Subject: Powered walking exoskeleton for gait training

We equip rehabilitation clinics, and need a powered exoskeleton worn on the legs and lower body. It retrains walking after stroke or spinal cord injury. The wearer balances on crutches and an attendant walks behind. We expect to sell 100 a year.

Wearers are 1.60 to 1.90 m tall and weigh up to 100 kg. Their hips are 340 to 400 mm broad and their thighs up to 500 mm round. They put the machine on while seated, so leave 85 mm behind the hip joints free of hard parts. Arms and crutches must pass: within 100 mm of a hip joint, each side may be at most 85 mm thick. The whole machine should weigh 25 kg.

It must help the wearer stand up, and swing a leg forward in about 1.5 seconds. Hips need 95 degrees of flexion and 15 of extension, knees 100 of flexion, ankles 20 down and 12 up. Therapists also want to set each leg 2 degrees in or out at the hip, and turn each sole outward by up to 4. An ankle takes 100 N·m whenever the wearer rolls on to the forefoot; plan for two million steps a leg.

One charge should last 3.5 hours of level walking, at about 70 W. Our chargers give 29.4 V at up to 7 A. The therapist's tablet, 200 x 124 x 9 mm, rides on the back. The attendant needs an emergency stop in reach. If power fails, a loaded knee may give way no faster than 30 degrees a second. The machine will be assessed to IEC 80601-2-78. It is used indoors and wiped down daily.

Works cost should stay under 20,000 euros a machine, with at most 30,000 euros of tooling in all. We have machine, sheet-metal, welding and sewing shops, and regular suppliers of castings, forgings, extrusions, mouldings, composites, printed parts, electronics and coatings.

The designer's answer:

**What the wearer asks of the frame**

- Lengths: by usual body proportions a thigh is 0.245 of the height, 392 to 466 mm, and knee to sole 0.285, 456 to 542 mm. The trunk differs by about 86 mm.
- Standing up: about 108 kg of wearer and machine lies above the knees. With the trunk leant forward it acts some 170 mm behind them: 530 N x 0.17 m = 90 N·m a knee.
- Swing: a knee bends 60 degrees in 0.75 s. A smooth movement peaks at 1.57 x 60 / 0.75 = 126 degrees a second.
- Stance: the foot stands 100 mm inboard of the leg frame. If the frame carries 1,000 N, it sees 100 N·m sideways.

**Decisions**

1. **Drive hips and knees; leave the ankles sprung.** Driven ankles would push off better. But the reducer, motor and main bearing of one drive weigh 0.58 kg before any housing, at the end of a swinging leg. A spring lifts the toes instead, and solid stops take the 100 N·m.

2. **Lay the motor beside the joint.** A motor on the joint's axis needs no belt, but its 32 mm can adds 21 mm more than the belt's pulley frees. With the length bars that reach the hip, that makes 98 mm, over the 85 allowed. So the motor lies 105 mm along the thigh, inside the drive's 60 mm, and drives by belt. Hip and knee use one drive module, turned end for end. Four alike also serve the cost aim.

3. **Size the gearing for standing up.** The belt gives 48/40 and the strain-wave set 101, together 121. At 70% efficiency the motor's 0.5 N·m gives 42 N·m lasting, and its 1.4 N·m peak would give 119. The driver limits this to 100, under the reducer's 110. Torque goes roughly with the cube of size, so a size 20 set would give about 56 N·m, too little. At 150 degrees a second the motor turns at 3,030 rpm; 0.5 N·m there is 159 W of its 200.

4. **Carry each joint on one crossed roller bearing.** Two ball bearings 30 mm apart would each see 3.3 kN from the sideways moment, and fill the reducer's space. One bearing of 100 x 116 x 8 takes the moment round the reducer. Twelve screws clamp each of its rings.

5. **Lock lengths with teeth.** Two 7075 bars join the thigh halves, with racks 69 mm apart. The sideways moment puts 1.45 kN into each, and body weight another 0.5 kN. Friction at 0.15 on two faces would need 6.5 kN of clamping every time. Teeth at 5 mm pitch hold by shape. The thigh runs from 370 to 490 mm.

6. **Extend the shank in two stages.** Knee to ankle is 340 mm, and 170 mm of travel leaves room for all proportions. One stage would keep 10 mm of overlap at full length. Stages of 60 and 110 keep about 120 and 67.

7. **Fold the sole plate.** A flat 5 mm plate 120 wide would see 200 MPa from the ankle's moment, about the yield of 5052. Flanges 20 mm high bring this to about 97 away from the holes. The bracket lies underneath, with wings that put six screws beside the fold. In a 4 mm plate the stress range at these screws would be about 200 MPa, close to what 5052 bears over this life. They mostly bend the sheet, so 5 mm brings it to 200 x (4/5)² = 128, or to 160 if it fell only with the thickness.

8. **Set hip width and tilt at the pelvis.** Two slides in a milled beam give 70 mm a side. Each arm tilts on a pivot 18 mm above a screw, so 100 N·m puts 5.6 kN on the screw's nut. That is why the nut is a 15 mm pin of 42CrMo4. At the ankle, a jack screw holds the foot's eversion against body weight.

9. **Open the cuffs for a seated wearer.** The thigh shell is a J, closed on the inside by its straps, so it takes thighs of different widths. The calf shell is a U. The cuffs slide back by 50 and 40 mm. Set back, they could meet in a deep knee bend, so a screw in the knee's lid then stops it at 92 degrees. The knee's fixed pins stop it at 102.5, just past the 100 it needs: each degree more would press the cuffs harder if the screw were forgotten.

10. **Let a dead knee sink slowly.** Holding brakes would add mass and need room that the drives lack. Instead each driver shorts its motor's windings when supply or processor fails. Two contacts of the emergency stop open two switch stages in series, so one welded contact does not defeat it.

11. **Put energy behind the seat.** The charger's 29.4 V means seven lithium cells in series, 25.55 V nominal. Two packs of 5.7 Ah hold 291 Wh, against 70 W x 3.5 h = 245 Wh. They hang under the pelvis beam.

12. **Keep wires off the knee.** The knee's drive sits in the thigh, so nothing electrical crosses the knee. One harness a side passes the hip in an open channel and rolls in a U of 16 mm radius. Its cores roll in a second U in a bar's groove as the thigh lengthens.

**Making a hundred a year**

- Housings, joint covers, arms, slides, beam and back frame: milled aluminium. 6061 is the default; 7075 goes where stress is high, as in bars, pelvis arms and ankles. Dies for the drive housing alone could use up the tooling money.
- Covers of arms, back and the thighs' rear sides, battery case, tablet holder, knobs and small fittings: printed PA12, 14 kinds. Moulds at some 5,000 euros each would cost 70,000. Printing also allows closed corners and bosses without draft.
- Shafts, pins, bushes and handle posts: turned.
- Sole plates, back plate and flat plates: cut from sheet, the soles then folded. Cuff shells: cut by laser and rolled.
- Pads: foam cut on steel-rule dies, which are cheap. Straps and corset: cut and sewn.
- Bought: reducers, motors, bearings, belts, encoders, packs, cam levers, ratchets, buckles, plugs and screws.

**Assembly and service**

1. Build each motor in its can.
2. Fit bearing, reducer and output ring into the housing, then motor and belt. Tension the belt by sliding the can.
3. Fit the driver board and lay in the hip's harness with its plugs on, then close the lid and fit the covers.
4. Join the thigh halves with bars and clamps; add the cuffs.
5. Build shanks, ankles and feet, and pin them to the knees.
6. Build beam, slides, arms and back; fit boards and packs.
7. Hang each leg on two shoulder screws, join its plug, close the outer arm cover, and fit the corset.
8. Zero the joints and run the machine in the air before anyone wears it.

The belt is checked through windows under the rear cover. Packs come out through the door below. Pads come off for washing.

**Check against the brief**

| Target | Verdict |
|---|---|
| Height 1.60 to 1.90 m | Legs met by proportions: thigh 370 to 490 against 392 to 466, knee to foot plate 418 to 588 against 456 to 542. Back not shown: its travel of 90 mm barely passes 86, so the straps' range has to be worked out too |
| Hips 340 to 400 mm | Met: 303 to 443 clear |
| Thigh 500 mm round | To be tested; estimate 560 |
| 85 mm free behind hips | Met: 94 to the shoulder straps' bar, 105 at seat height |
| 85 mm thick at hips | Met: 77 over the bars' stop pins |
| 25 kg | Missed: estimate 28.9, to be weighed |
| Standing up, 100 kg | Not shown: a knee's 100 N·m is only 7% over the 93 at the estimated mass, and the 170 mm is assumed. That arm and the hips' moment must be worked out for the tallest wearer; to be tested with wearers |
| Swing in 1.5 s | Met: 150 degrees a second against 126 |
| Hip 95 and 15 | Met: 108 and 21 |
| Knee 100 | Met at 100 with cuffs forward; missed at 92 with a cuff set back |
| Ankle 20 and 12 | Met: 25 and 15 |
| Tilt 2, eversion 4 | Met: 3 out, 4 in with the legs set apart; 5 |
| Ankle 100 N·m, two million steps | To be tested |
| Two million steps, rest of the leg | Not shown: fatigue of frame and drives, and of the 5 mm harness that flexes at 16 mm radius, is still to be calculated, then tested |
| 3.5 hours | 4.2 by calculation; to be tested |
| Charger, tablet | Met: seven cells at 4.2 V make 29.4 V, and the socket takes 7 A; the tray is 200.2 x 124.2 x 9.3 mm inside |
| Stop in reach | Met: left handle |
| Knee sinks under 30 degrees a second | To be tested; estimate 16 to 27 |
| IEC 80601-2-78 | To be tested |
| Wiped down daily | To be tested; the back has open air vents beside the power board, which first need a baffle or membrane |
| Cost and tooling | Not costed, which must be done before release; one drive used four times, printed covers and no casting dies serve them |

Weak spots:

- The mass. Shedding 3.9 kg would take composites for much of the milled frame, at a higher cost. We ask the buyer: would about 29 kg be acceptable instead?
- A dead knee sinks rather than holds, so an attendant must stay at the handles.
- Nothing senses whether the knee's limit screw has been turned in. The therapist must do that, and lower the controller's limit too. If it is forgotten, the drive can press the cuffs together on the leg, so the cuffs and what carries them must be cut back until they clear at the knee's fixed stop at every setting, without the screw. Their length has to be worked out; shorter cuffs press harder on the skin.
- The sole plate's stress range at the bracket's screws is estimated at 128 to 160 MPa; at about 200, 5052 would be close to its limit over this life. It goes on the fatigue rig first, since a break could make the wearer fall.

**Cuffs that can meet**

The model that follows still has the cuffs and their carriers uncut. It can't be released until they are changed, the back's vents are shielded, the table's open calculations, costing and tests are done, and the buyer has agreed to the mass.

design.py (build123d, millimetres) builds the pieces and their assembly, and ends with product, the parts list, where each made piece names the folder of its shop programs. Its other words: bodies: what moves as one, the first standing still; joins: how the copies of a body hold; joints: a tree, each at 0 in the pose drawn; stops: copies that meet at the end of a range; loops: pins that close a linkage; couples: gears, screws, belts and cables; springs: their two ends; cables: drawn only; order: each copy with the way it comes from, and how far; show: about six seconds of the product at work; slings: cloth or cord fast to two bodies; bends: pressed aside as the other moves; carries: the load of its use; yearly: how many are made in a year; spec: the ratings, loads, sizes and flows of such a product; drives: what moves each axis; tools: tool points with their payload; balances: it walks, flies, swims or balances. Part 1 of 5:

FILE: design.py
"""Powered gait-training exoskeleton: four driven joints, sprung ankles; drawn seated, at its shortest settings."""

import math
from contextlib import contextmanager
from functools import cache

from build123d import *


# Skeleton. x points to the wearer's left, y backward; the knee axes lie on y = 0.
THIGH, THIGH_TRAVEL, THIGH_SLOPE = 370, 120, 17
SHANK, SHANK_TRAVEL, CARRIER_TRAVEL, SHANK_LEAN = 340, 60, 110, 7
ANKLE_Z, PELVIS, WIDTH_TRAVEL, BACK_TRAVEL = 93, 320, 70, 90
LINK_RISE = 42  # the hip link climbs backward at this angle
HIP_RANGE, KNEE_RANGE, ANKLE_RANGE = (-21, 108), (-2, 100), (-25, 15)
TILT_RANGE, EVERSION, OVERRUN = (-4, 3), 5, 2.5

# Drive module: X runs from the joint along the thigh, Y to the front, Z across; the lid is on +Z.
DISC_R, FACE, CHEEK, RIM_R, FLOOR, PLATFORM = 68, 30, 15, 65.3, 26, 21
HALF, BELLY, TOP_WALL, END_WALL, WALL_START = THIGH / 2, -40, 3.5, 3, 28
RECESS, RECESS_END, EDGE, SEAM, SEGMENT_T, SEGMENT_EAR = 2, 88, 1.5, -19, 2, 9
SEGMENT_SCREWS = [(x, SEAM + 4) for x in (-54, -24, 43)]
FRONT_T, FRONT_NOSE, FRONT_LIP, FRONT_SCREWS, FRONT_SCREW_Z = 2, 11, (7, 46), (6, 177), (-24, 24)
SKIRT_X, SKIRT_Y, SKIRT_T, SKIRT_SCREWS = 48, 7, 1.8, [(54, 1), (174, 1)]
LID_SCREWS, LID_DOWELS = [(75, -33), (177, -33), (51, 61), (177, 44)], [(177, -22), (42, 61)]
CAP_D, CAP_H, CAP_THREAD, CAP_L, CAP_RELIEF = 20, 3, 10, 4.3, 1.1
BAR_Y, BAR_W, BAR_T, RACK_T, BAR_ROOT, BAR_STEP, BAR_TIP = 37, 34, 10, 7, 99, 166, 368
BAR_SCREWS, BAR_SUNK = [(x, BAR_Y + y) for x in (110, 144) for y in (-9, 9)], 6
CLAMP_X, CLAMP_W, CLAMP_H, STUD_SPREAD = 143, 30, 10, 23.5
RACK_PITCH, GROOVE, TOOTH, LIFT = 5, (2.6, 1), (2.3, 0.9), 1.2  # width and depth in all length locks; an open lever frees the teeth by LIFT
STUDS = [(CLAMP_X, BAR_Y + y) for y in (-STUD_SPREAD, STUD_SPREAD)]
# Reducer, bearings and motor
ROLLER_ID, ROLLER_OD, ROLLER_Z, ROLLER_B, HUB_BORE = 100, 116, -14, 8, 86
INNER_PCD, OUTER_PCD, CLAMP_SCREWS, CLAMP_RING_T, INNER_LIP, INNER_SPIGOT, INNER_SUNK = 93.6, 123, 12, 5, 3.5, 2.5, 3
NECK_Z, NECK_ARC, BOSS_DOWEL_PCD = -19.6, (-78, 98), 33
SPLINE_OD, SPLINE_B, SPLINE_PCD, SPLINE_SCREWS, CUP_D, CUP_Z = 85, 7, 79, 12, 63.5, -17
BOSS_D, BOSS_BORE, BOSS_T, BOSS_PCD, BOSS_SCREWS, RATIO = 40, 20, 3, 30, 9, 101
RING_D, RING_H, RING_WEB, RING_FLOOR, BAND_T, BAND_W = 131, 13.9, 9, 1, 1.5, 28
STOP_R, STOP_ARC, STOP_D, STOP_L, STOP_Z = 51, 75, 6, 16, 9.5
KNEE_LIMIT, LIMIT_R, LIMIT_ARC, LIMIT_W, DOG_D = 92, 55, 106, 17, 5.5  # turned in by 5, the limit screw's dog meets the end of the ring's large pocket at this flexion
TONGUE_W, TONGUE_L, TONGUE_PIN, TONGUE_PINS, TONGUE_POCKET = 43.8, 110, 100, (-14, 14), (68, 92)
# The hip's harness is laid into the tongue from above and clipped; it rises through the liner, follows the guard wall, and rolls in a U to a second clip on the housing's post.
HARNESS_Z, HARNESS_D, HARNESS_R, LINER_X, LINER_L, LINER_RISE, HARNESS_LOOP_X = 5.2, 5, 16, 53, 14, 40, 112
CLIP_T, CLIP_W, CLIP_REACH, CLIP_POST = 1.2, 10, 10.5, (73, 50)
LOWER_BEARING_Z, UPPER_BEARING_Z, PLUG_Z, COLLAR_Z, KEY, KEY_Z = -22, 4.5, -6.3, 3, 3, (-5.8, 2.2)
BELT_PITCH, BELT_W, BELT_TEETH, MOTOR_TEETH, JOINT_TEETH, PULLEY_Z, PULLEY_B = 3, 9, 114, 40, 48, 14, 11
GUARD_R, GUARD_T, GUARD_END = 25.5, 1.6, 126
PULLEY_KEY_Z, MOTOR_KEY, HUB_TOP, RELIEF_Z = (15.25, 23.25), 2, 13.1, -22.6
MOTOR_X, CAN_D, CAN_TOP, STATOR_D, STATOR_Z, STACK, ROTOR_BORE, MOTOR_BEARINGS = 104.93, 66, 11.5, 60, -10.5, 10, 33, (-20, 5.5)
CAN_SCREWS, TACHO_SCREW, LEAD_Z = [(-15, 0), (15, 0), (0, -15)], (0, 26), 2.5
TRACK_R, TRACK_W, TRACK_H, READER_GAP = 29.75, 6.5, 4.4, 0.5  # the joint encoder's ring
READER_SCREWS, RING_DOWELS = [(x, -TRACK_R) for x in (-9, 9)], [(way * OUTER_PCD / 2, 0) for way in (-1, 1)]
DRIVER_OUTLINE = [(141, -20), (133, -20), (133, -35), (170, -35), (170, -14), (179, -14), (179, 28), (169, 28), (169, 61), (80, 61), (80, 36), (141, 36)]
DRIVER_SCREWS, STANDOFF, PCB_T = [(88, 46), (164, 44), (160, -13)], 6, 1.6
DRIVER_PLUGS = {"in": (146, 46), "out": (154.5, 46), "bus in": (146, 56.5), "bus out": (154.5, 56.5), "motor": (175, 13.9), "hall": (87, 56), "motor encoder": (98.5, 56), "joint encoder": (98.5, 41)}
FLOOR_POCKETS = [((152, 181), (-3, 37)), ((131, 154), (-36, 6)), ((90, 170), (-36, -23)), ((114, 170), (-36, -17)), ((114, 140), (-30, -7)), ((140, 181), (-9, 6)), ((152, 171), (51, 64)), ((116, 138), (24, 60))]
# The knee's cores leave the lid, roll in a U in the groove of one thigh bar, and enter the hip's housing.
LID_PASSAGE, HOUSING_PASSAGE, PASSAGE_W, BAR_GROOVE, LOOP_X = ((159.5, 43.5), (166, 43.5)), ((171, 31), (177.5, 31)), 8.6, (154, 22, 3.5), 275
CORES = ((2, 9.2), (2, 7.1), (1.6, 5.2))  # diameter, and radius in the U: two power cores of 1.5 mm2 and the twisted bus pair

# Shank: X points outward from the leg's mid-plane, Y backward, and the shank runs down -Z from the knee axis.
HEAD_R, KNEE_HEAD, HIP_HEAD, HEAD_END, HIP_HEAD_END = 69, 28, 31, 120, 112
GUIDE_X, GUIDE_W, GUIDE_END, GUIDE_WEB, GUIDE_STUD = (-9, 21), 50, 308, 11, 222
SLIDER_W, SLIDER_TOP, SLIDER_END, SLIDER_X, SLIDER_WEB, SLIDER_STUD, PLAY = 38, 128, 305, -19, -5, 275, 0.1
CARRIER_W, CARRIER_TOP, HINGE_X, HINGE_S, HINGE_D, EYE_R, EYE_W, CHEEK_T, CHEEK_Z = 26, 128, -4, 323, 12, 12, 38, 7, (1, 30)
SLOT_W, BLOCK_T, BLOCK_REACH, SLIDER_TEETH, CARRIER_TEETH = 6.2, 4, 18, (-10, -5, 5, 10), (7, 12, 17, 22)  # the teeth, from the stud and from the carrier's top
ARM_S, ARM_H, ARM_X, ARM_TIP, ARM_BEND, ARM_BACK, ARM_T = 152, 16, (16, 30), -66, 33, 97, 12
ARM_SCREWS, ARM_SCREW_S, CALF_BACK, CALF_IN = (-13, 13), 134, 40, 30
ANKLE_R, ANKLE_X, ANKLE_PIN, BUSH_L, END_FLOAT, ANKLE_ARM, EVERSION_Z = 21, -42, 16, 12, 0.3, 53, 44
TAIL_L, TAIL_X, POST_X, POST_Y, POST_Z, LIMIT_Z = 45, -26.5, -24, 40, (-56, -18), -35  # the ankle's stops
SPRING_X, SPRING_Y, SPRING_Z, SPRING_D, SPRING_WIRE = -32.5, 32, (POST_Z[1], 42), 16, 2.2
EAR_T, BRACKET_T, BRACKET_W, BRACKET_REACH, TREAD_T, SOLE_T, SOLE_X, SOLE_W, HEEL_Y, TOE_Y = 10, 7, 64, -116, 10, 5, -100, 106, 82, -196
WING_X, WING_W, WING_Y, WING_R, WING_SCREWS = -59.5, 17, 56, 10, [(42, way * y) for way in (-1, 1) for y in (24, 37, 50)]  # the bracket's wings under the sole
SOLE_SCREWS, ANKLE_COVER_SCREWS = [(x, y) for x in (-10, 10) for y in (-24, 24)] + WING_SCREWS, [(-27, -47), (27, -47)]
TREAD_SCREWS = [(-28, -162), (28, -162), *((-x, y) for x, y in WING_SCREWS)]  # the last six holes take the bracket's screws on the other foot
TREAD_SLOTS, TREAD_SLOT_W, FLANGE_H = [(-162, 10), *((y, 33) for y in range(-139, -69, 23))], 13, 20  # Y and half length of each slot
TAPER_Y, NOSE_H, TREAD_WAIST = TOE_Y + 30, 16, 20  # where the toe narrows and the flanges end, their height there, and the tread's width beside the bracket
TAB_X, TAB_Y, TAB_W, TAB_Z, HEEL_TAB, STRAP_LEAN = SOLE_W / 2 - 3 + 2 * SOLE_T, (-64, -128), 20, -65, 52, (22, 28)
# Cuffs. The calf's shell is a U. The thigh's is a J, closed on the inside by its straps, so that it takes a thigh of any width
CUFF_T, CUFF_R, CALF_W, CALF_DEPTH, CALF_H, CALF_X, CALF_Y, CALF_DROP, CALF_DROOP = 2, 45, 136, 84, 110, -104, 85, 15, 28
THIGH_DEPTH, THIGH_H, THIGH_CUFF_IN, THIGH_CUFF_V, THIGH_FLAT, THIGH_LIP, HOOK_R = 98, 108, 28, -47, 29, (20, 16), 20
SHELL_T, PAD_T, STRAP_T, STRAP_W, LADDER_T, LADDER_W, LADDER_LIFT, LADDER_TAIL, RIVET_END, CUFF_STRAPS = 3, 10, 6, 46, 2.5, 18, 3.5, 40, 12, (-29, 29)
BUSH_D, BUSH_FLANGE, SHOE_T, HORN_ANGLE, HORN_W = 8, (15, 1), 5, 65, 14  # the bushes that the straps turn on, and the thigh shell's seats
CALF_SHOE_W, CALF_HORN_ANGLE, CALF_HORN_DROP, CALF_HORN_W, CALF_HORN_R, CALF_HORN_REACH = 26, 63, 13, 8, 60, 31  # the calf shoe, and its horns just below the arm
RAIL_U, RAIL_W, RAIL_IN, RAIL_T, RAIL_TRAVEL, INDEX_D, RAIL_SET = 159, 16, 8.2, 10, 50, 3, {"left": 0, "right": 20}

# Pelvis: sizes of the arm are measured from the barrel's centre, X outward.
BARREL_Y, BARREL_Z, BARREL_R, BARREL_X, COVER_T = 530, 616, 46, (-42, 44), 2
CORE, CORE_Y, SLIDE_W, SLIDE_Z, SLIDE_END, SLIDE_START = 22, 29, 40, (-17, 27), 13, 12
SLIDE_FLANGE, HAUNCH_L, HAUNCH_T = 5, 40, 3  # the width slide's flanges, and the length over which they thicken by so much
PIVOT_Z, TILT_STUD, TILT_PITCH, COVER_SCREW = 18, (-13, -9), 1.25, (-64, -8)
TILT_PIN, THRUST_X, THRUST_T, THRUST_Z, THRUST_SCREWS, WIDTH_STUD = 15, 19, 10, 16, [(y, z) for y in (-24.5, 24.5) for z in (-9, 9)], 28
HANDLE_X, HANDLE_Y, HANDLE_LEAN, HANDLE_SEAT, HANDLE_L, GRIP_D, GRIP = 9, 4, 16, 41, 150, 30, (17, 126)
HANDLE_HEAD_Z, HANDLE_HEAD_TILT, HANDLE_HEAD = 168, 62, (-22, 30)
BEAM_X, BEAM_WALL, BEAM_LID_T, BEAM_FOOT, BEAM_BUSH = 144, 7, 4, 56, 6
BEAM_SCREWS, BEAM_LID_X = [(x, z) for x in (-44, 44) for z in (602, 640)], (-135, -60, 60, 135)
# Back, in the product's own coordinates
PLATE_Y, PLATE_T, PLATE_X, PLATE_Z, RUNNER_T = 459.5, 2.5, 107, (842, 1045), 6
FRAME_Y, FRAME_X, FRAME_Z, FRAME_RIM, HEIGHT_STUD = (468, 482), 99, (592, 1030), (21, 6), 1022
FRAME_FLOOR, FRAME_RIB, FRAME_RIB_PITCH = 1.5, (1.8, 3), 39  # width and height of the floor's ribs
RUNNER_Z, RUNNER_LIP, RUNNER_SCREWS, STRAP_BAR_Z, STRAP_BAR_T = (898, 1037), 3, [(87, 917), (87, 945), (79, 976), (87, 1030)], 890, 8  # the lowest screw, behind the shoulder strap
# Rear skin: height, half width, rear face, corner radius
SKIN = [(652, 100, 556, 22), (705, 104, 550, 24), (790, 106, 534, 22), (868, 106, 526, 20), (950, 104, 522, 18), (1030, 98, 516, 16)]
SKIN_SEAMS, SKIN_SCREWS, LAMPS, LAMP_Y = (652, 705, 868, 1030), (680, 722, 852, 906, 992), (887, 922), 492
SKIN_SCREW_X, VENT_Z, VENT_Y = 88, (712, 832), 498
BOARD_Y, POWER_BOARD, CONTROL_BOARD, COMPUTER = 488, (130, 90, 785), (110, 70, 915), (85, 56, 980)  # width, height, centre
COMPUTER_HOLES = [(x - COMPUTER[0] / 2, y) for x in (3.5, 61.5) for y in (-24.5, 24.5)]  # the Raspberry Pi B format: M2.5 on 58 x 49
POWER_PLUGS = {"right pack": (-18, 35), "left pack": (18, 35), "charger": (0, 35), "right leg": (-40, 35), "left leg": (40, 35), "right bus": (-51, 33), "left bus": (51, 33),
               "switch": (18, -38), "link": (-15, -38)}
CONTROL_PLUGS = {"link": (-15, 29), "emergency stop": (38, 29), "pause": (-38, 29), "left lamps": (47, 0), "right lamps": (-47, 0), "computer": (0, -29)}
BOX_X, BOX_Y, BOX_Z, BOX_SCREWS = 142, (470, 582), (518, 592), [(way * x, y) for way in (-1, 1) for x, y in ((30, 492), (110, 530))]  # behind the wearer's seat
PACK, PACK_AT, PACK_BAR = (136, 74, 44), (68.1, 518.5, 522), (82, 84)
TABLET, TABLET_AT, TABLET_TILT = (200, 124, 9), (0, 536, 1030), 14
CORSET_X, CORSET_Y, CORSET_R, CORSET_T, CORSET_Z, CORSET_GAP = 144, (258, 460), 68, 10, 700, -62
BELT_Z, BELT_WIDTH, BELT_TAIL, WEB_T, CORSET_BAR_X, CORSET_BAR, ANCHOR_T = (722, 636), 50, 280, 1.5, 66, (120, 16), 3
ANCHOR_X, ANCHOR_Z, ANCHOR, ANCHOR_SCREWS = 80, {"chest": 815, "seat": 599}, (38, 14), (-7, 7)  # the plates that hold the straps' lower ends
SHOULDER_X, SHOULDER_W, SHOULDER_T, SHOULDER_END, SHOULDER_HOLES = 65, 62, 8, 8, (-15, 15)
STRAP_BAR_SCREWS = [way * SHOULDER_X + x for way in (-1, 1) for x in SHOULDER_HOLES]

PRESS = 0.03  # a hole that keeps a dowel is reamed this much under size
PITCH = {2.5: 0.45, 3: 0.5, 4: 0.7, 5: 0.8, 6: 1, 8: 1.25, 10: 0.75, 16: 1}
CLEAR = {3: 3.4, 4: 4.5, 5: 5.5, 6: 6.6, 8: 9}
CUT, LOW, HIGH = Mode.SUBTRACT, (Align.CENTER, Align.CENTER, Align.MIN), (Align.CENTER, Align.CENTER, Align.MAX)


def sin(degrees):
    return math.sin(math.radians(degrees))


def cos(degrees):
    return math.cos(math.radians(degrees))


def tan(degrees):
    return math.tan(math.radians(degrees))


def polar(r, angle):
    return r * cos(angle), r * sin(angle)


def circle_of(pcd, count, start=0):
    return [polar(pcd / 2, start + k * 360 / count) for k in range(count)]


LEG_X, KNEE_Z, ANKLE_Y = PELVIS / 2 + FACE, ANKLE_Z + SHANK * cos(SHANK_LEAN), SHANK * sin(SHANK_LEAN)
HIP_Y, HIP_Z = THIGH * cos(THIGH_SLOPE), KNEE_Z + THIGH * sin(THIGH_SLOPE)
HIP_POSE, KNEE_POSE = 90 - THIGH_SLOPE, 90 - THIGH_SLOPE + SHANK_LEAN
HIP_TONGUE, KNEE_TONGUE = 180 - LINK_RISE + THIGH_SLOPE, 180 + KNEE_POSE
HIP_STOPS = [HIP_TONGUE + HIP_POSE - HIP_RANGE[0] + OVERRUN - STOP_ARC, HIP_TONGUE + HIP_POSE - HIP_RANGE[1] - OVERRUN + STOP_ARC]
KNEE_STOPS = [180 + KNEE_RANGE[1] + OVERRUN - STOP_ARC, 180 + KNEE_RANGE[0] - OVERRUN + STOP_ARC]
HIP_LINK = Pos(0, HIP_Y - BARREL_Y, HIP_Z - BARREL_Z) * Rot(90 + LINK_RISE, 0, 0)
HANDLE = Pos(HANDLE_X, HANDLE_Y, 0) * Rot(HANDLE_LEAN, 0, 0) * Pos(0, 0, HANDLE_SEAT)
HANDLE_END = Pos(0, 0, HANDLE_HEAD_Z) * Rot(-HANDLE_HEAD_TILT, 0, 0)
SOLE_Z, BRACKET_X, HINGE_Z = TREAD_T - ANKLE_Z, ANKLE_X - 1, SHANK - HINGE_S
HUB_END, CHANNEL_Z = ROLLER_Z + ROLLER_B - INNER_SPIGOT - PLAY, HARNESS_Z - HARNESS_D / 2 - CLIP_T
BOSS_DOWELS, SPLINE_HOLES, OUTER_SCREWS = circle_of(BOSS_DOWEL_PCD, 3, 180 / BOSS_SCREWS), circle_of(SPLINE_PCD, SPLINE_SCREWS, 5), circle_of(OUTER_PCD, CLAMP_SCREWS, 180 / CLAMP_SCREWS)
LIMIT_AT, TONGUE_CLIP = polar(LIMIT_R, 180 + KNEE_LIMIT + LIMIT_ARC - math.degrees((LIMIT_W - DOG_D) / 2 / LIMIT_R)), (sum(TONGUE_POCKET) / 2, CLIP_REACH)
BAR_STOP = THIGH - CLAMP_X + CLAMP_W / 2 + THIGH_TRAVEL + 2
BEAM_Y = (BARREL_Y - SLIDE_W / 2 - PLAY - 5, BARREL_Y + SLIDE_W / 2)
BEAM_Z = (BARREL_Z + SLIDE_Z[0] - BEAM_WALL, BARREL_Z + SLIDE_Z[1] + BEAM_WALL)
BEAM_LID_SCREWS = [(x, z) for x in BEAM_LID_X for z in (BEAM_Z[0] + BEAM_WALL / 2, BEAM_Z[1] - BEAM_WALL / 2)]


# ---------------------------------------------------------------- features that many pieces share
def facing(point, way):
    """A place on a face, with its Z pointing out of the face."""
    return Plane(origin=point, z_dir=way).location


def on_top(points, z):
    return [Pos(x, y, z) for x, y in points]


def beneath(points, z):
    return [facing((x, y, z), (0, 0, -1)) for x, y in points]


def on_end(points, x, way):
    return [facing((x, y, z), (way, 0, 0)) for y, z in points]


def on_side(points, y, way):
    return [facing((x, y, z), (0, way, 0)) for x, z in points]


def drilled(places, d, depth):
    with Locations(*places):
        Cylinder(d / 2, depth, align=HIGH, mode=CUT)


def reamed(places, d, depth):
    drilled(places, d, depth)


def tapped(places, d, depth, blind=False):
    drilled(places, d, depth)
    if blind:
        drilled(places, d - PITCH[d], depth + 2 * PITCH[d])


def countersunk(places, d, depth):
    """For ISO 10642 screws."""
    drilled(places, CLEAR[d], depth)
    with Locations(*places):
        Cone(d / 2, 1.12 * d, 0.62 * d, align=HIGH, mode=CUT)


def counterbored(places, d, depth, head, sunk):
    drilled(places, CLEAR[d], depth)
    drilled(places, head, sunk)


def block(x, y, z, r=0, axis=Axis.Z, mode=Mode.ADD):
    """A block between two values on each axis, with the edges along one axis rounded."""
    solid = Solid.make_box(*(abs(b - a) for a, b in (x, y, z)), Plane((min(x), min(y), min(z))))
    add(solid.fillet(r, solid.edges().filter_by(axis)) if r else solid, mode=mode)


def disc(d, z0, z1, at=(0, 0), mode=Mode.ADD):
    with Locations((*at, min(z0, z1))):
        Cylinder(d / 2, abs(z1 - z0), align=LOW, mode=mode)


def slot(plane, start, end, width, depth):
    """A round-ended slot sunk into a face."""
    middle = (Vector(start) + Vector(end)) / 2
    with BuildSketch(plane) as outline:
        SlotCenterPoint(middle, end, width)
    extrude(outline.sketch, amount=-depth, mode=CUT)


def spun(*profile):
    """The half section (radius, height) of a round piece."""
    with BuildSketch(Plane.XZ) as section:
        with BuildLine():
            Polyline(*profile, close=True)
        make_face()
    return section.sketch


def pitched(first, count):
    return [first + k * RACK_PITCH for k in range(count)]


def circles(part, d, z):
    return [e for e in part.edges().filter_by(GeomType.CIRCLE) if abs(e.radius - d / 2) < 1e-4 and abs(e.arc_center.Z - z) < 1e-4]


def corners(outline):
    """The vertices of a sketch at which its edges meet at an angle."""
    ends = [(e @ k, e % k) for e in outline.edges() for k in (0, 1)]
    ways = lambda v: [way for point, way in ends if (point - Vector(v)).length < 1e-4]
    return [v for v in outline.vertices() if ways(v)[0].cross(ways(v)[1]).length > 0.02]


def arc_slot(r, start, end, width, mode=Mode.ADD):
    SlotArc(Edge.make_circle(r, start_angle=start, end_angle=end), width, mode=mode)


def mirrored(piece):
    with BuildPart() as other:
        add(piece)
        mirror(about=Plane.YZ, mode=Mode.REPLACE)
    return other.part


def bushing(bore, outer, width):
    with BuildPart() as ring:
        disc(outer, 0, width)
        disc(bore, 0, width, mode=CUT)
    return ring.part


# Bands: straps, pads and shells that are cut flat and curved one way. A path lists straights and (radius, angle) bends;
# it starts at the origin along X, and the band's width lies along Z.
def run_of(path):
    return sum(abs(math.radians(p[1])) * p[0] if isinstance(p, tuple) else p for p in path)


def station(path, s):
    """The place s along a path: X runs along it, Y across the band's thickness."""
    x = y = heading = 0
    for part in path:
        step = min(s, run_of([part]))
        if isinstance(part, tuple):
            r = math.copysign(part[0], part[1])
            turned = heading + math.degrees(step / r)
            x, y, heading = x + r * (sin(turned) - sin(heading)), y - r * (cos(turned) - cos(heading)), turned
        else:
            x, y = x + step * cos(heading), y + step * sin(heading)
        s -= step
    return Pos(x, y, 0) * Rot(0, 0, heading)


def edge_at(heights, share):
    """An edge of a band, which waves evenly through its heights."""
    k = min(int(share * (len(heights) - 1)), len(heights) - 2)
    return heights[k] + (heights[k + 1] - heights[k]) * (1 - cos(180 * (share * (len(heights) - 1) - k))) / 2


def band(path, t, low, high, corner=0, holes=()):
    """low, high: the edges, each a height or a list of heights. holes: (distance along, height, diameter, and a slot's length across the band)."""
    length, waves = run_of(path), isinstance(low, list)
    bottom, top = (min(low) - 1, max(high) + 1) if waves else (low, high)
    with BuildPart() as strip:
        with BuildSketch(Plane.XY.offset(bottom)):
            with BuildLine():
                for side in (-t / 2, t / 2):
                    for k, part in enumerate(path):
                        points = [(station(path, run_of(path[:k]) + f * run_of([part])) * Pos(0, side)).position for f in (0, 0.5, 1)]
                        ThreePointArc(*points) if isinstance(part, tuple) else Line(points[0], points[2])
                for s in (0, length):
                    Line(*[(station(path, s) * Pos(0, side)).position for side in (-t / 2, t / 2)])
            make_face()
        extrude(amount=top - bottom)
        if waves:
            count = round(length / 7)
            for k in range(-1, count + 2):
                z0, z1 = [edge_at(heights, min(max(k / count, 0), 1)) for heights in (low, high)]
                with BuildSketch(Plane(station([*path, 10], length * k / count) * Plane.YZ.location)):
                    with Locations((0, (z0 + z1) / 2)):
                        Rectangle(t + 4, z1 - z0)
            loft(mode=Mode.INTERSECT)
        if corner:
            fillet([e for e in strip.edges() if abs(e.length - t) < 0.01 and abs(e.tangent_at(0).Z) < 0.01 and any(
                math.dist(tuple(e.center())[:2], tuple(station(path, s).position)[:2]) < 0.01 for s in (0, length))], corner)
        for s, z, d, *long in holes:
            spans = {side: math.dist(*[(station(path, s + way * d / 2) * Pos(0, side)).position for way in (-1, 1)]) for side in (-t / 2 - 1, t / 2 + 1)}
            if max(spans.values()) > d + 1:  # in a thick bend a hole opens on the outside and closes on the inside
                for side, span in spans.items():
                    with BuildSketch(Plane(station(path, s) * Pos(0, side, z) * Rot(90, 0, 0))):
                        Circle(d / 2)
                        scale(by=(span / d, 1, 1))
                loft(mode=CUT)
                continue
            with BuildSketch(Plane(station(path, s) * Pos(0, 0, z) * Rot(90, 0, 0))):
                SlotOverall(long[0], d, rotation=90) if long else Circle(d / 2)
            extrude(amount=(t + 1) / 2, both=True, mode=CUT)
    return strip.part


# ---------------------------------------------------------------- drive module, four alike
def thigh_outline(inset=0):
    with BuildSketch() as outline:
        Circle(DISC_R - inset)
        with Locations((0, BELLY + inset)):
            Rectangle(HALF, DISC_R - BELLY - 2 * inset, align=Align.MIN)
        fillet(outline.vertices().filter_by(lambda v: abs(v.Y - BELLY - inset) < 0.01 and v.X < DISC_R), 10)
    return outline.sketch


def thigh_room():
    """The inside of housing and lid: walled at the rear, with posts for the lid's screws and dowels."""
    with BuildSketch() as room:
        with Locations((WALL_START, BELLY + 4)):
            Rectangle(HALF - END_WALL - WALL_START, DISC_R - TOP_WALL - BELLY - 4, align=Align.MIN)
        with Locations((WALL_START, BELLY)):
            Rectangle(53, 14, align=Align.MIN, mode=CUT)
        with Locations((171, BELLY)):
            Rectangle(20, 23.5, align=Align.MIN, mode=CUT)
        with Locations((171, 38)):
            Rectangle(20, 12, align=Align.MIN, mode=CUT)
        with Locations((WALL_START, 54)):
            Rectangle(28, 20, align=Align.MIN, mode=CUT)
        Circle(RIM_R)
        fillet(room.vertices().filter_by(lambda v: v.X > 70 or v.X > 45 and v.Y > 0), 4.5)
    return room.sketch


def segment_outline(grow=0):
    """The segment cover's edge along the seam, with an ear for each screw."""
    with BuildSketch() as outline:
        with Locations((SEGMENT_SCREWS[-1][0] + SEGMENT_EAR / 2 + grow, SEAM + grow)):
            Rectangle(2 * DISC_R, DISC_R, align=Align.MAX)
        with Locations(*[(x, y - 5) for x, y in SEGMENT_SCREWS]):  # the ears lie flush, not under the face
            SlotCenterToCenter(10, SEGMENT_EAR + 2 * grow, rotation=90)
        fillet([v for v in corners(outline) if v.X > -DISC_R and v.Y > -DISC_R], 2.2 - grow)
    return outline.sketch


def thigh_face(way):
    """The outer face of housing or lid: a quadrant recess, the bar's channel and the rebate of the segment cover."""
    with BuildSketch(Plane.XY.offset(way * FACE)) as quadrant:
        Circle(DISC_R - 11)
        with Locations((-8, -7)):
            Rectangle(DISC_R, 2 * DISC_R, align=(Align.MAX, Align.MIN), mode=Mode.INTERSECT)
        Circle(BOSS_D / 2, mode=CUT)
        fillet(quadrant.vertices(), 4.5)
    extrude(quadrant.sketch, amount=RECESS, dir=(0, 0, -way), mode=CUT)
    block((0, HALF + 10), (BAR_Y - BAR_W / 2 - PLAY, BAR_Y + BAR_W / 2 + PLAY), (way * FACE, way * (FACE - RECESS)), 4.5, mode=CUT)
    with BuildSketch(Plane.XY.offset(way * FACE)) as bevel:  # the channel's edges are bevelled as far as the bar's toe
        with Locations((RECESS_END / 2, BAR_Y)):
            Rectangle(RECESS_END + 2 * EDGE, BAR_W + 2 * (PLAY + EDGE))
        fillet(bevel.vertices().group_by(Axis.X)[0], 4.5 + EDGE)
        fillet(bevel.vertices().group_by(Axis.X)[-1], 0.25 + EDGE)
    extrude(bevel.sketch, amount=EDGE, dir=(0, 0, -way), taper=45, mode=CUT)
    extrude(Pos(0, 0, way * FACE) * segment_outline(0.3), amount=SEGMENT_T, dir=(0, 0, -way), mode=CUT)


def thigh_face_edges(part, way):
    """The bevelled edges of the quadrant recess."""
    face = part.faces().filter_by(Axis.Z).filter_by(lambda f: abs(f.center().Z - way * FACE) < 0.01).sort_by(SortBy.AREA)[-1]
    return list(face.inner_wires()[0].edges())


def thigh_face_holes(way):
    on = on_top if way > 0 else beneath
    tapped(on(SEGMENT_SCREWS, way * (FACE - SEGMENT_T)), 3, 5, blind=True)
    tapped(on(BAR_SCREWS, way * (FACE - RECESS)), 5, FACE - RECESS - PLATFORM)
    tapped(on(STUDS, way * FACE), 6, FACE - PLATFORM)
    tapped(on_side([(x, way * FRONT_SCREW_Z[1]) for x in FRONT_SCREWS], DISC_R, 1), 3, 6, blind=True)


def make_drive_housing():
    with BuildPart() as housing:
        extrude(Pos(0, 0, -FACE) * thigh_outline(), amount=FACE + CHEEK)
        chamfer(housing.edges().group_by(Axis.Z)[0].filter_by(lambda e: e.center().X < HALF - 1), EDGE)
        disc(2 * DISC_R - 0.6, -CHEEK, CHEEK, mode=CUT)  # the output ring and its band turn here
        block((-DISC_R - 1, WALL_START), (-DISC_R - 1, DISC_R + 1), (-CHEEK, CHEEK), mode=CUT)
        block((0, 62), (-DISC_R, 0), (-CHEEK, CHEEK), mode=CUT)
        extrude(Pos(0, 0, NECK_Z) * thigh_room(), amount=CHEEK - NECK_Z, mode=CUT)
        with BuildSketch(Plane.XY.offset(-PLATFORM)) as bay:  # the disc keeps its full floor, which takes the sideways moment from the hub into the thigh
            add(thigh_room())
            Circle(RIM_R, mode=CUT)
            fillet([v for v in corners(bay) if v.X < RIM_R], 4.2)
        extrude(amount=PLATFORM, mode=CUT)
        block((81, 171), (BELLY - 10, 0), (-PLATFORM, CHEEK), mode=CUT)  # service opening
        disc(ROLLER_ID + 4, -PLATFORM, ROLLER_Z)  # hub of the crossed roller bearing
        disc(ROLLER_ID, ROLLER_Z, HUB_END)
        disc(HUB_BORE, -PLATFORM, 0, mode=CUT)
        with BuildSketch(Plane.XY.offset(-FLOOR)):  # the floor is thinned on the far side and inside the hub
            for start, end in ((NECK_ARC[1], 185), (206, 360 + NECK_ARC[0])):
                arc_slot((RIM_R + ROLLER_ID / 2 + 2) / 2, start, end, 12.4)
            arc_slot((HUB_BORE + BOSS_D + 2) / 4, -122, 186, 21)
        extrude(amount=FLOOR + NECK_Z, mode=CUT)
        for x, y in FLOOR_POCKETS:
            block(x, y, (RECESS - FACE if x[1] < SKIRT_SCREWS[1][0] and y[1] < SKIRT_Y else -FLOOR, -PLATFORM), 4.2, mode=CUT)
        for x in range(62, 137, 37):  # windows behind the front cover, to the driver's plugs
            block((x, x + 31), (DISC_R - TOP_WALL, DISC_R), (-13, 9), 8.5, Axis.Y, CUT)
        disc(CLIP_W, -PLATFORM, CHEEK, CLIP_POST)  # for the harness's clip
        disc(BOSS_D + 2, -PLATFORM, CUP_Z)  # seat and pilot of the flexspline
        disc(BOSS_BORE - 0.02, CUP_Z, CUP_Z + BOSS_T - 0.5)
        disc(16, LOWER_BEARING_Z, 0, mode=CUT)
        disc(13, RELIEF_Z, 0, mode=CUT)  # the shoulder touches the bearing's outer ring only
        chamfer(circles(housing, ROLLER_ID, HUB_END) + circles(housing, BOSS_BORE - 0.02, CUP_Z + BOSS_T - 0.5) + circles(housing, 16, CUP_Z + BOSS_T - 0.5), 0.4)
        thigh_face(-1)
        chamfer(thigh_face_edges(housing, -1), EDGE)
        for x, y in CAN_SCREWS:  # the motor slides here to tension its belt
            slot(Plane.XY.offset(-FACE + 4.5), (MOTOR_X + x - 2, y), (MOTOR_X + x + 1, y), 8.5, 4.5)
            slot(Plane.XY.offset(-PLATFORM), (MOTOR_X + x - 2, y), (MOTOR_X + x + 1, y), CLEAR[4], FACE)
        thigh_face_holes(-1)
        tapped(beneath([(0, 0)], -FACE), CAP_THREAD, FACE + RELIEF_Z)
        tapped(on_top(circle_of(INNER_PCD, CLAMP_SCREWS), HUB_END), 3, 8, blind=True)
        tapped(beneath(SKIRT_SCREWS[:1], -FACE), 3, 5, blind=True)
        tapped(beneath(SKIRT_SCREWS[1:], -FACE), 3, FACE - FLOOR)
        tapped(on_top(circle_of(BOSS_PCD, BOSS_SCREWS), CUP_Z), 4, 8.5, blind=True)
        reamed(on_top(BOSS_DOWELS, CUP_Z), 4 - PRESS, 8)
        tapped(on_top([*LID_SCREWS, CLIP_POST], CHEEK), 4, 11.5, blind=True)
        tapped(beneath(DRIVER_SCREWS[:2], RECESS - FACE), 3, FACE - RECESS - PLATFORM)
        tapped(beneath(DRIVER_SCREWS[2:], -FACE), 3, FACE - PLATFORM)
        reamed(on_top(LID_DOWELS, CHEEK), 4 - PRESS, 7)
        slot(Plane.XY.offset(-PLATFORM), *HOUSING_PASSAGE, PASSAGE_W, FACE)
    return housing.part


def make_drive_lid():
    guard_start = math.degrees(math.atan2(*SEGMENT_SCREWS[1][::-1])) + 360
    with BuildPart() as lid:
        extrude(Pos(0, 0, CHEEK) * thigh_outline(), amount=FACE - CHEEK)
        chamfer(lid.edges().group_by(Axis.Z)[-1].filter_by(lambda e: e.center().X < HALF - 1), EDGE)
        with BuildSketch(Plane.XY.offset(CHEEK)) as room:
            add(thigh_room())
            arc_slot(STOP_R, HIP_STOPS[0], KNEE_STOPS[1], 2 * STOP_D, CUT)  # rib of the stop pins, tied to the rim
            with Locations(*[Rot(0, 0, a) * Pos(STOP_R + 10, 0) for a in (HIP_STOPS[1] + 2, sum(KNEE_STOPS) / 2)]):
                Rectangle(20, 7, mode=CUT)
            arc_slot(GUARD_R, 90, guard_start, GUARD_T, CUT)  # this wall keeps the hip's harness off the belt
            with Locations((GUARD_END / 2, GUARD_R)):
                SlotCenterToCenter(GUARD_END, GUARD_T, mode=CUT)
            with Locations(SEGMENT_SCREWS[1]):
                Circle(3.8, mode=CUT)
            with Locations(LIMIT_AT):
                Circle(6.7, mode=CUT)
            fillet([v for v in corners(room) if v.X < 0], 3.3)
        extrude(amount=PLATFORM - CHEEK, mode=CUT)
        with BuildSketch(Plane.XY.offset(PLATFORM)) as floor:  # thinned round the pads of the bar, its clamp, the covers' screws and the encoder reader
            add(room.sketch_local)
            Polygon((103, GUARD_R), (90, GUARD_R), (108, 23), (CLAMP_X - 7, 23), (CLAMP_X - 7, 6), (CLAMP_X + 8, 6), (CLAMP_X + 8, DISC_R), (103, DISC_R), align=None, mode=CUT)
            Polygon((171, 44), (HALF, 44), (HALF, DISC_R), (171, DISC_R), align=None, mode=CUT)
            with Locations((FRONT_SCREWS[0], DISC_R)):
                SlotOverall(24, 8, rotation=90, mode=CUT)
            fillet([v for v in corners(floor) if v.X > 90 or 0 < v.X < 15], 3.3)
            with Locations((0, -TRACK_R)):
                SlotOverall(28, 9, mode=CUT)
            with Locations(SEGMENT_SCREWS[2]):
                Circle(3.2, mode=CUT)
        extrude(amount=FLOOR - PLATFORM, mode=CUT)
        block(FLOOR_POCKETS[-1][0], (30, 60), (PLATFORM, FLOOR), 4.2, mode=CUT)
        block((MOTOR_X - 9, MOTOR_X + 7), (GUARD_R - 2, GUARD_R + 2), (CHEEK, CHEEK + 1), mode=CUT)  # clear of the motor encoder's screw
        for x, y in (((62, CLAMP_X - 9), (-23, 17)), ((12, 45), (-9, 17))):
            block(x, y, (FLOOR, FLOOR + 1.5), 8.5, mode=CUT)
        for x in ((84, 122), (130, 168)):  # windows under the rear cover, through which the belt is checked
            block(x, (-35, 1), (FLOOR, FACE), 8.5, mode=CUT)
        thigh_face(1)
        chamfer(thigh_face_edges(lid, 1), EDGE)
        thigh_face_holes(1)
        tapped(on_top(SKIRT_SCREWS, FACE), 3, FACE - FLOOR)
        tapped(on_top([(0, 0)], FACE), CAP_THREAD, FACE - FLOOR)
        tapped(on_top([LIMIT_AT], FACE), 8, FACE - CHEEK)  # for the knee's limit screw
        tapped(beneath(READER_SCREWS, PLATFORM), 3, FACE - SEGMENT_T - PLATFORM)
        countersunk(on_top(LID_SCREWS[:-1], FACE) + on_top(LID_SCREWS[-1:], FACE - RECESS), 4, FACE - CHEEK)
        reamed(beneath([polar(STOP_R, a) for a in HIP_STOPS + KNEE_STOPS], CHEEK), STOP_D - PRESS, STOP_Z + STOP_L - CHEEK)
        reamed(beneath(LID_DOWELS, CHEEK), 4.1, 7)
        slot(Plane.XY.offset(FACE), *LID_PASSAGE, PASSAGE_W, FACE - FLOOR)
    return lid.part


def make_segment_cover():
    with BuildPart() as cover:
        disc(2 * DISC_R, 0, SEGMENT_T)
        chamfer(circles(cover, 2 * DISC_R, SEGMENT_T), 1.2)
        extrude(segment_outline(), amount=SEGMENT_T, mode=Mode.INTERSECT)
        with BuildSketch(Plane.XY.offset(SEGMENT_T)) as crescent:
            Circle(DISC_R - 10)
            with Locations((30, SEAM - 11)):
                Rectangle(2 * DISC_R, DISC_R, align=Align.MAX, mode=Mode.INTERSECT)
            fillet(crescent.vertices(), 3.5)
        extrude(amount=-1, mode=CUT)
        chamfer(cover.faces().sort_by(Axis.Z)[-1].inner_wires()[0].edges(), 0.7)
        countersunk(on_top(SEGMENT_SCREWS, SEGMENT_T), 3, SEGMENT_T)
    return cover.part


def make_housing_segment_cover():
    return mirrored(make_segment_cover())


def front_cover(nose):
    with BuildPart() as cover:
        block((-nose, HALF - 0.2), (-FACE, FACE), (0, FRONT_T), 2)
        chamfer(cover.edges().group_by(Axis.Z)[-1], 1)
        if nose:  # the strip that shields the band is a lip of the cover
            length, width = FRONT_LIP
            block((-nose - length, 0), (-width / 2, width / 2), (0, 0.7), 2)
            fillet(cover.edges().filter_by(Axis.Z).filter_by(lambda e: abs(e.center().X + nose) < 0.01 and abs(abs(e.center().Y) - width / 2) < 0.01), 3.2)
            drilled(on_top([(-nose - length / 2, way * width / 5) for way in (-1, 1)], 0.7), 2.5, 0.7)
        countersunk(on_top([(x, y) for x in FRONT_SCREWS for y in FRONT_SCREW_Z], FRONT_T), 3, FRONT_T)
    return cover.part


def make_knee_front_cover():
    return front_cover(FRONT_NOSE)


def make_hip_front_cover():
    return front_cover(0)


def make_rear_cover():
    """The black cover round the back of a thigh half."""
    with BuildPart() as cover:
        for grow, mode in ((SKIRT_T, Mode.ADD), (0, CUT)):
            with BuildSketch():
                with BuildLine():
                    tip = BELLY - 4.4 - grow
                    Polyline((SKIRT_X, tip), (SKIRT_X, SKIRT_Y), (HALF - 0.2, SKIRT_Y), (HALF - 0.2, BELLY - 0.2 - grow), (84, BELLY - 0.2 - grow))
                    Spline((84, BELLY - 0.2 - grow), (SKIRT_X, tip), tangents=((-1, 0), (-1, -0.25)))
                make_face()
            extrude(amount=FACE + grow, both=True, mode=mode)
            if grow:
                fillet(cover.edges().filter_by(lambda e: e.center().Y < BELLY and abs(e.center().Z) > FACE), 2.5)
        disc(2 * DISC_R + 5, -FACE, FACE, mode=CUT)
        drilled(on_top(SKIRT_SCREWS, FACE + SKIRT_T), CLEAR[3], 2 * (FACE + SKIRT_T))
    return cover.part


def make_axis_cap():
    """Closes the hole on the joint's axis, through which the input shaft is pushed out of its bearing."""
    with BuildPart() as cap:
        r = CAP_THREAD / 2
        revolve(spun((0, -CAP_L), (r - 0.5, -CAP_L), (r, 0.5 - CAP_L), (r, -CAP_RELIEF), (r - 0.55, -CAP_RELIEF), (r - 0.55, 0), (CAP_D / 2, 0), (CAP_D / 2, 1), (CAP_D / 2 - 3.5, CAP_H), (0, CAP_H)))
        with BuildSketch(Plane.XY.offset(CAP_H)) as socket:
            RegularPolygon(2.5, 6, major_radius=False)
            fillet(socket.vertices(), 0.8)
        extrude(amount=-3, mode=CUT)
    return cap.part


def make_output_ring():
    """Turns on the crossed roller bearing and carries the circular spline; its tongue takes the next link."""
    channel, track_bore = HARNESS_D + 2 * (CLIP_T + PLAY), 2 * TRACK_R - TRACK_W
    with BuildPart() as ring:
        with BuildSketch() as outline:
            Circle(RING_D / 2)
            Rectangle(TONGUE_L, TONGUE_W, align=(Align.MIN, Align.CENTER))
            chamfer(outline.vertices().group_by(Axis.X)[-1], 2)
            fillet(outline.vertices().group_by(Axis.X)[0], 4.2)
        extrude(amount=RING_H, both=True)
        chamfer(ring.edges().filter_by(lambda e: e.center().X > TONGUE_L - 1.5 and abs(e.center().Z) > 1), 1)
        disc(28, HUB_TOP, RING_H, mode=CUT)  # clear of the pulley
        for d, z in ((ROLLER_OD, ROLLER_Z + ROLLER_B), (ROLLER_OD - 5, -2), (SPLINE_OD + 0.02, 0), (CUP_D, 4), (21, UPPER_BEARING_Z + 5 + PLAY), (19, RING_H)):
            disc(d, -RING_H, z, mode=CUT)
        with BuildSketch(Plane.XY.offset(RING_WEB)):
            Circle(45)
            Circle(13, mode=CUT)
            arc_slot(STOP_R, -STOP_ARC, STOP_ARC, STOP_D + 0.4)
        extrude(amount=RING_H, mode=CUT)
        add(Pos(0, 0, RING_WEB) * bushing(track_bore - 3, track_bore - 0.04, 2))  # the spigot that centres the encoder's ring
        chamfer(circles(ring, track_bore - 0.04, RING_WEB + 2), 0.4)
        with BuildSketch(Plane.XY.offset(RING_FLOOR)):  # lightening pockets
            arc_slot(LIMIT_R, LIMIT_ARC, 360 - LIMIT_ARC, LIMIT_W)
            for start in (39, -81):
                arc_slot(60, start, start + 42, 7)
        extrude(amount=RING_H, mode=CUT)
        with BuildSketch(Plane.XY.offset(RING_WEB - 3)):
            arc_slot(42, LIMIT_ARC + 10, 350 - LIMIT_ARC, 14)
        extrude(amount=RING_H, mode=CUT)
        with BuildSketch(Plane.XY.offset(RING_WEB - 3)):
            Circle(CUP_D / 2)
            Circle(14, mode=CUT)
            for start in (20, -72):
                arc_slot(49.5, start, start + 52, 9)
        extrude(amount=-RING_WEB, mode=CUT)
        for z in ((CHANNEL_Z, RING_H), (-RING_H, CHANNEL_Z - 5)):  # the web between these pockets takes the harness's clip
            block(TONGUE_POCKET, (-16.5, 16.5), z, 8.2, mode=CUT)
        with BuildSketch(Plane.XY.offset(CHANNEL_Z)):  # open from above, so that the harness goes in with its plugs on
            with Locations((TONGUE_L, 0)):
                SlotCenterToCenter(2 * (TONGUE_L - LINER_X + 4), channel)
            SlotArc(Edge.make_circle(HARNESS_R + 4, Plane((LINER_X, -HARNESS_R - 4, 0)), 90, 134), channel + 0.4)
        extrude(amount=RING_H, mode=CUT)
        slot(Plane.XY.offset(RING_H), (39, -5), (37.5, -9), channel + 1, RING_H - RING_WEB + 2.5)
        chamfer(circles(ring, ROLLER_OD, -RING_H) + circles(ring, SPLINE_OD + 0.02, -2) + circles(ring, 21, 4) + circles(ring, 19, HUB_TOP), 0.4)
        tapped(beneath(SPLINE_HOLES, 0), 3, RING_WEB)
        counterbored(on_top(OUTER_SCREWS, RING_H), 3, 2 * RING_H, 6, RING_H - RING_FLOOR)
        reamed(beneath(RING_DOWELS, -RING_H), 3.1, 7)
        reamed(on_top([(TONGUE_PIN, y) for y in TONGUE_PINS], RING_H), 8, 2 * RING_H)
        tapped(on_top([TONGUE_CLIP], CHANNEL_Z), 4, 5)
    return ring.part


LINER_AT = Pos(LINER_X, 0, HARNESS_Z) * Rot(-LINER_RISE, 0, 0)  # the liner bends toward -Y in this plane

def make_cable_liner():
    """Leads the hip's harness under the stop pins and up into the lid at its least radius."""
    outer = HARNESS_D + 2 * CLIP_T
    with BuildPart() as liner:
        for square in (False, True):
            with BuildSketch(Plane((LINER_X, 0, HARNESS_Z), (0, 1, 0), (1, 0, 0))):
                Rectangle(outer, outer) if square else Circle(outer / 2 - PLAY)
                Circle(HARNESS_D / 2 + PLAY, mode=CUT)
                Rectangle(HARNESS_D - 0.8, outer, align=(Align.CENTER, Align.MIN), mode=CUT)
            extrude(amount=LINER_L) if square else revolve(axis=Axis(LINER_AT * Pos(0, -HARNESS_R, 0)), revolution_arc=90)
    return liner.part


BAND_GAP = 25
JOINT_BAND = dict(path=[0.5, (RING_D / 2 + BAND_T / 2, 360 - 2 * BAND_GAP), 0.5], t=BAND_T, low=-BAND_W / 2, high=BAND_W / 2)


def make_joint_band():
    return band(**JOINT_BAND)


def make_inner_clamp_ring():
    """Its lip bears on the bearing's inner ring, and its spigot goes into the bore."""
    with BuildPart() as ring:
        disc(ROLLER_ID + 5, 0, INNER_LIP)
        disc(ROLLER_ID - 0.04, -INNER_SPIGOT, 0)
        disc(HUB_BORE, -INNER_SPIGOT, INNER_LIP, mode=CUT)
        chamfer(circles(ring, ROLLER_ID - 0.04, -INNER_SPIGOT), 0.4)
        counterbored(on_top(circle_of(INNER_PCD, CLAMP_SCREWS), INNER_LIP), 3, INNER_LIP + INNER_SPIGOT, 6, INNER_SUNK)
    return ring.part


def make_outer_clamp_ring():
    with BuildPart() as ring:
        add(bushing(ROLLER_OD - 4, OUTER_PCD + 6, CLAMP_RING_T))
        tapped(on_top(OUTER_SCREWS, CLAMP_RING_T), 3, CLAMP_RING_T)
        reamed(on_top(RING_DOWELS, CLAMP_RING_T), 3 - PRESS, CLAMP_RING_T)
    return ring.part


def make_flexspline_washer():
    with BuildPart() as washer:
        add(bushing(BOSS_BORE + 1, BOSS_D - 1, 2))
        drilled(on_top(circle_of(BOSS_PCD, BOSS_SCREWS), 2), CLEAR[4], 2)
    return washer.part


def keyway(r, width, ends):
    """To DIN 6885, on the shaft's +X side."""
    slot(Plane.YZ.offset(r), (0, ends[0] + width / 2), (0, ends[1] - width / 2), width, 0.6 * width)


def make_input_shaft():
    top, low = PULLEY_Z + PULLEY_B - 0.5, LOWER_BEARING_Z
    with BuildPart() as shaft:
        revolve(spun((0, low), (3.6, low), (4, low + 0.4), (4, low + 5), (4.99, low + 5), (4.99, PLUG_Z - 1.1), (4, PLUG_Z - 1.1), (4, PLUG_Z), (4.99, PLUG_Z), (4.99, COLLAR_Z), (7, COLLAR_Z),
                     (7, UPPER_BEARING_Z), (6, UPPER_BEARING_Z), (6, PULLEY_Z - 0.4), (5.6, PULLEY_Z), (4.99, PULLEY_Z), (4.99, top - 0.4), (4.59, top), (0, top)))
        for ends in (KEY_Z, PULLEY_KEY_Z):
            keyway(5, KEY, ends)
    return shaft.part


def make_motor_shaft():
    (low, high), top, r = MOTOR_BEARINGS, PULLEY_Z + PULLEY_B - 0.5, ROTOR_BORE / 2 - 0.02
    with BuildPart() as shaft:
        revolve(spun((0, low), (3.6, low), (4, low + 0.4), (4, low + 5), (5, low + 5), (5, STATOR_Z - 3), (r + 1.5, STATOR_Z - 3), (r + 1.5, STATOR_Z - 2), (r, STATOR_Z - 2), (r, STATOR_Z + STACK + 1.5),
                     (r - 0.5, STATOR_Z + STACK + 2), (5, STATOR_Z + STACK + 2), (5, high), (4, high), (4, top - 0.4), (3.6, top), (0, top)))
        keyway(4, MOTOR_KEY, PULLEY_KEY_Z)
        drilled(on_top(circle_of(22, 6, 30), STATOR_Z + STACK + 2), 8, STACK + 5)  # lightening holes
    return shaft.part


def make_motor_can():
    r, (low, high) = STATOR_D / 2, MOTOR_BEARINGS
    with BuildPart() as can:
        revolve(spun((6, -PLATFORM), (CAN_D / 2 - 1, -PLATFORM), (CAN_D / 2 - 0.5, 0.5 - PLATFORM), (CAN_D / 2 - 0.5, CAN_TOP), (r + 0.9, CAN_TOP), (r + 0.5, CAN_TOP - 0.4), (r + 0.5, high + PLAY), (r + 0.03, high + PLAY),
                     (r + 0.03, STATOR_Z), (r - 1.3, STATOR_Z), (r - 1.3, low + 4.5), (8.4, low + 4.5), (8, low + 4.1), (8, low), (6, low)))
        tapped(beneath(CAN_SCREWS, -PLATFORM), 4, PLATFORM + low + 4.5)
        drilled(beneath(circle_of(38, 4, 45), -PLATFORM), 14, PLATFORM + low + 4.5)  # air holes
        drilled(on_end([(0, LEAD_Z)], CAN_D / 2 - 0.5, 1), 6, 4)  # for the leads
    return can.part


def make_motor_cap():
    r, low = STATOR_D / 2 + 0.545, MOTOR_BEARINGS[1] + PLAY
    with BuildPart() as cap:
        revolve(spun((8.4, low), (r - 0.4, low), (r, low + 0.4), (r, CAN_TOP), (6, CAN_TOP), (6, low + 5), (8, low + 5), (8, low + 0.4)))
        tapped(on_top([TACHO_SCREW], CAN_TOP), 3, CAN_TOP - low)
        drilled(on_top(circle_of(40, 6, 90)[1:], CAN_TOP), 13, CAN_TOP - low)  # air holes
    return cap.part


BAR_TEETH = pitched(-2 * RACK_PITCH, 5)


def make_thigh_bar():
    """Two of them join the halves of a thigh; both are locked by their racks, so that they bear a sideways moment as a couple."""
    start, width, depth = BAR_GROOVE
    with BuildPart() as bar:
        block((BAR_ROOT, BAR_TIP), (-BAR_W / 2, BAR_W / 2), (0, BAR_T), 5)
        chamfer(bar.edges().group_by(Axis.Z)[-1], 1.5)
        block((RECESS_END, BAR_ROOT + 6), (-BAR_W / 2, BAR_W / 2), (0, RECESS))  # the toe closes the recess of the knee half
        chamfer(bar.edges().group_by(Axis.X)[0].sort_by(Axis.Z)[-1], EDGE)
        block((BAR_STEP, BAR_TIP), (-BAR_W, BAR_W), (RACK_T, BAR_T), mode=CUT)
        with Locations(*[(x, 0, RACK_T) for x in pitched(THIGH - CLAMP_X + BAR_TEETH[0], THIGH_TRAVEL // RACK_PITCH + len(BAR_TEETH))]):
            Box(GROOVE[0], 2 * BAR_W, GROOVE[1], align=HIGH, mode=CUT)
        block((start, BAR_STOP - 8), (-width / 2, width / 2), (0, depth), 6.5, mode=CUT)
        counterbored(on_top([(x, y - BAR_Y) for x, y in BAR_SCREWS], BAR_T), 5, BAR_T, 9, BAR_SUNK)
        reamed(on_top([(BAR_STOP, 0)], RACK_T), 4 - PRESS, RACK_T)
    return bar.part


def make_bar_clamp():
    """Stands clear of the housing, so that it squeezes the bar; its teeth lie in the bar's rack."""
    foot, roof = 0.6, RACK_T - RECESS
    with BuildPart() as clamp:
        block((-CLAMP_W / 2, CLAMP_W / 2), (-STUD_SPREAD - 6, STUD_SPREAD + 6), (foot, CLAMP_H), 5)
        chamfer(clamp.edges().group_by(Axis.Z)[-1], 1)
        block((-CLAMP_W, CLAMP_W), (-BAR_W / 2 - PLAY, BAR_W / 2 + PLAY), (0, roof), mode=CUT)
        with Locations(*[(x, 0, roof) for x in BAR_TEETH]):
            Box(TOOTH[0], BAR_W - 9, TOOTH[1], align=HIGH)
        drilled(on_top([(0, -STUD_SPREAD), (0, STUD_SPREAD)], CLAMP_H), 6.2, CLAMP_H - foot)
    return clamp.part


def make_driver_board():
    with BuildPart() as board:
        with BuildSketch() as outline:
            Polygon(*DRIVER_OUTLINE, align=None)
            fillet(outline.vertices(), 1)
        extrude(amount=PCB_T)
        drilled(on_top(DRIVER_SCREWS, PCB_T), 3.2, PCB_T)
    return board.part


# Bought parts of the drive
def make_circular_spline():
    with BuildPart() as ring:
        add(bushing(CUP_D + 0.2, SPLINE_OD, SPLINE_B))
        drilled(on_top(SPLINE_HOLES, SPLINE_B), CLEAR[3], SPLINE_B)
    return ring.part


def make_flexspline():
    r = CUP_D / 2
    with BuildPart() as cup:
        revolve(spun((BOSS_BORE / 2, CUP_Z), (BOSS_D / 2, CUP_Z), (BOSS_D / 2, CUP_Z + 1), (r - 2, CUP_Z + 1), (r - 0.5, CUP_Z + 2.5), (r - 0.5, -SPLINE_B), (r, 0.5 - SPLINE_B), (r, -0.3),
                     (r - 1.1, -0.3), (r - 1.1, CUP_Z + 2.8), (r - 2.3, CUP_Z + 1.6), (BOSS_D / 2, CUP_Z + 1.6), (BOSS_D / 2, CUP_Z + BOSS_T), (BOSS_BORE / 2, CUP_Z + BOSS_T)))
        drilled(on_top(circle_of(BOSS_PCD, BOSS_SCREWS), CUP_Z + BOSS_T), CLEAR[4], BOSS_T)
        reamed(on_top(BOSS_DOWELS, CUP_Z + BOSS_T), 4.02, BOSS_T)
    return cup.part


def make_wave_generator():
    r = CUP_D / 2 - 1.2
    with BuildPart() as plug:
        revolve(spun((5, PLUG_Z), (r, PLUG_Z), (r, -0.5), (r - 2, -0.5), (r - 2, -2.5), (r - 6, -2.5), (r - 6, -0.5), (21, -0.5), (21, -3.5), (10, -3.5), (10, COLLAR_Z), (5, COLLAR_Z)))
        block((0, 6.4), (-KEY / 2 - 0.01, KEY / 2 + 0.01), (PLUG_Z, COLLAR_Z), mode=CUT)
    return plug.part


def parallel_key(width):
    with BuildPart() as key:
        with BuildSketch():
            SlotOverall(KEY_Z[1] - KEY_Z[0] - 0.1, width)
        extrude(amount=width)
    return key.part


def make_stator():
    with BuildPart() as stator:
        add(bushing(44, STATOR_D, STACK))
        with PolarLocations(22, 18):
            Box(2.4, 1.2, STACK, align=LOW, mode=CUT)
    return stator.part


def make_windings():
    with BuildPart() as windings:
        add(bushing(46.5, STATOR_D - 4, 4))
        with Locations((0, 0, 4)), PolarLocations(26, 18):
            Box(8, 1, 6, mode=CUT)
    return windings.part


def make_rotor():
    with BuildPart() as rotor:
        add(bushing(ROTOR_BORE, 43, STACK + 4))
        with PolarLocations(21.5, 20):
            Box(4, 0.5, STACK + 4, align=LOW, mode=CUT)
    return rotor.part


def pitch_radius(teeth):
    return teeth * BELT_PITCH / (2 * math.pi)


def pulley(teeth, bore, key, flanged):
    """HTD 3M, with a keyway and a set screw over the key."""
    r, flange = pitch_radius(teeth) - 0.38, 0.8 * flanged
    with BuildPart() as wheel:
        with BuildSketch(Plane.XY.offset(flange)):
            Circle(r)
            with PolarLocations(r, teeth):
                Rectangle(2.6, 2, mode=CUT)
        extrude(amount=PULLEY_B - 2 * flange)
        for z in (0, PULLEY_B - flange) * flanged:
            disc(2 * r + 4.4, z, z + flange)
        disc(bore, 0, PULLEY_B, mode=CUT)
        block((0, bore / 2 + 0.48 * key), (-key / 2 - 0.01, key / 2 + 0.01), (0, PULLEY_B), mode=CUT)
        drilled(on_end([(0, PULLEY_B / 2)], r + 1, 1), 4, r + 1)
    return wheel.part


def make_joint_pulley():
    """It has no flanges, so that the belt slides on."""
    return pulley(JOINT_TEETH, 10, KEY, False)


def make_motor_pulley():
    return pulley(MOTOR_TEETH, 8.02, MOTOR_KEY, True)


def make_timing_belt():
    """Drawn between the lands of its teeth and its back; the teeth show along the two free runs."""
    big, small = pitch_radius(JOINT_TEETH), pitch_radius(MOTOR_TEETH)
    lean = math.degrees(math.asin((big - small) / MOTOR_X))
    with BuildPart() as belt:
        with BuildSketch():
            for grow, mode in ((0.8, Mode.ADD), (-0.36, CUT)):
                with BuildLine():
                    a, b = Vector(polar(big + grow, 90 - lean)), Vector(polar(small + grow, 90 - lean)) + (MOTOR_X, 0)
                    Line(a, b)
                    ThreePointArc(b, (MOTOR_X + small + grow, 0), (b.X, -b.Y))
                    Line((b.X, -b.Y), (a.X, -a.Y))
                    ThreePointArc((a.X, -a.Y), (-big - grow, 0), a)
                make_face(mode=mode)
            for way in (-1, 1):
                with Locations(Rot(0, 0, -way * lean) * Pos(MOTOR_X / 2, way * (big - 0.9))):
                    with GridLocations(BELT_PITCH, 0, 29, 1):
                        Rectangle(1.6, 1.2)
        extrude(amount=BELT_W)
    return belt.part
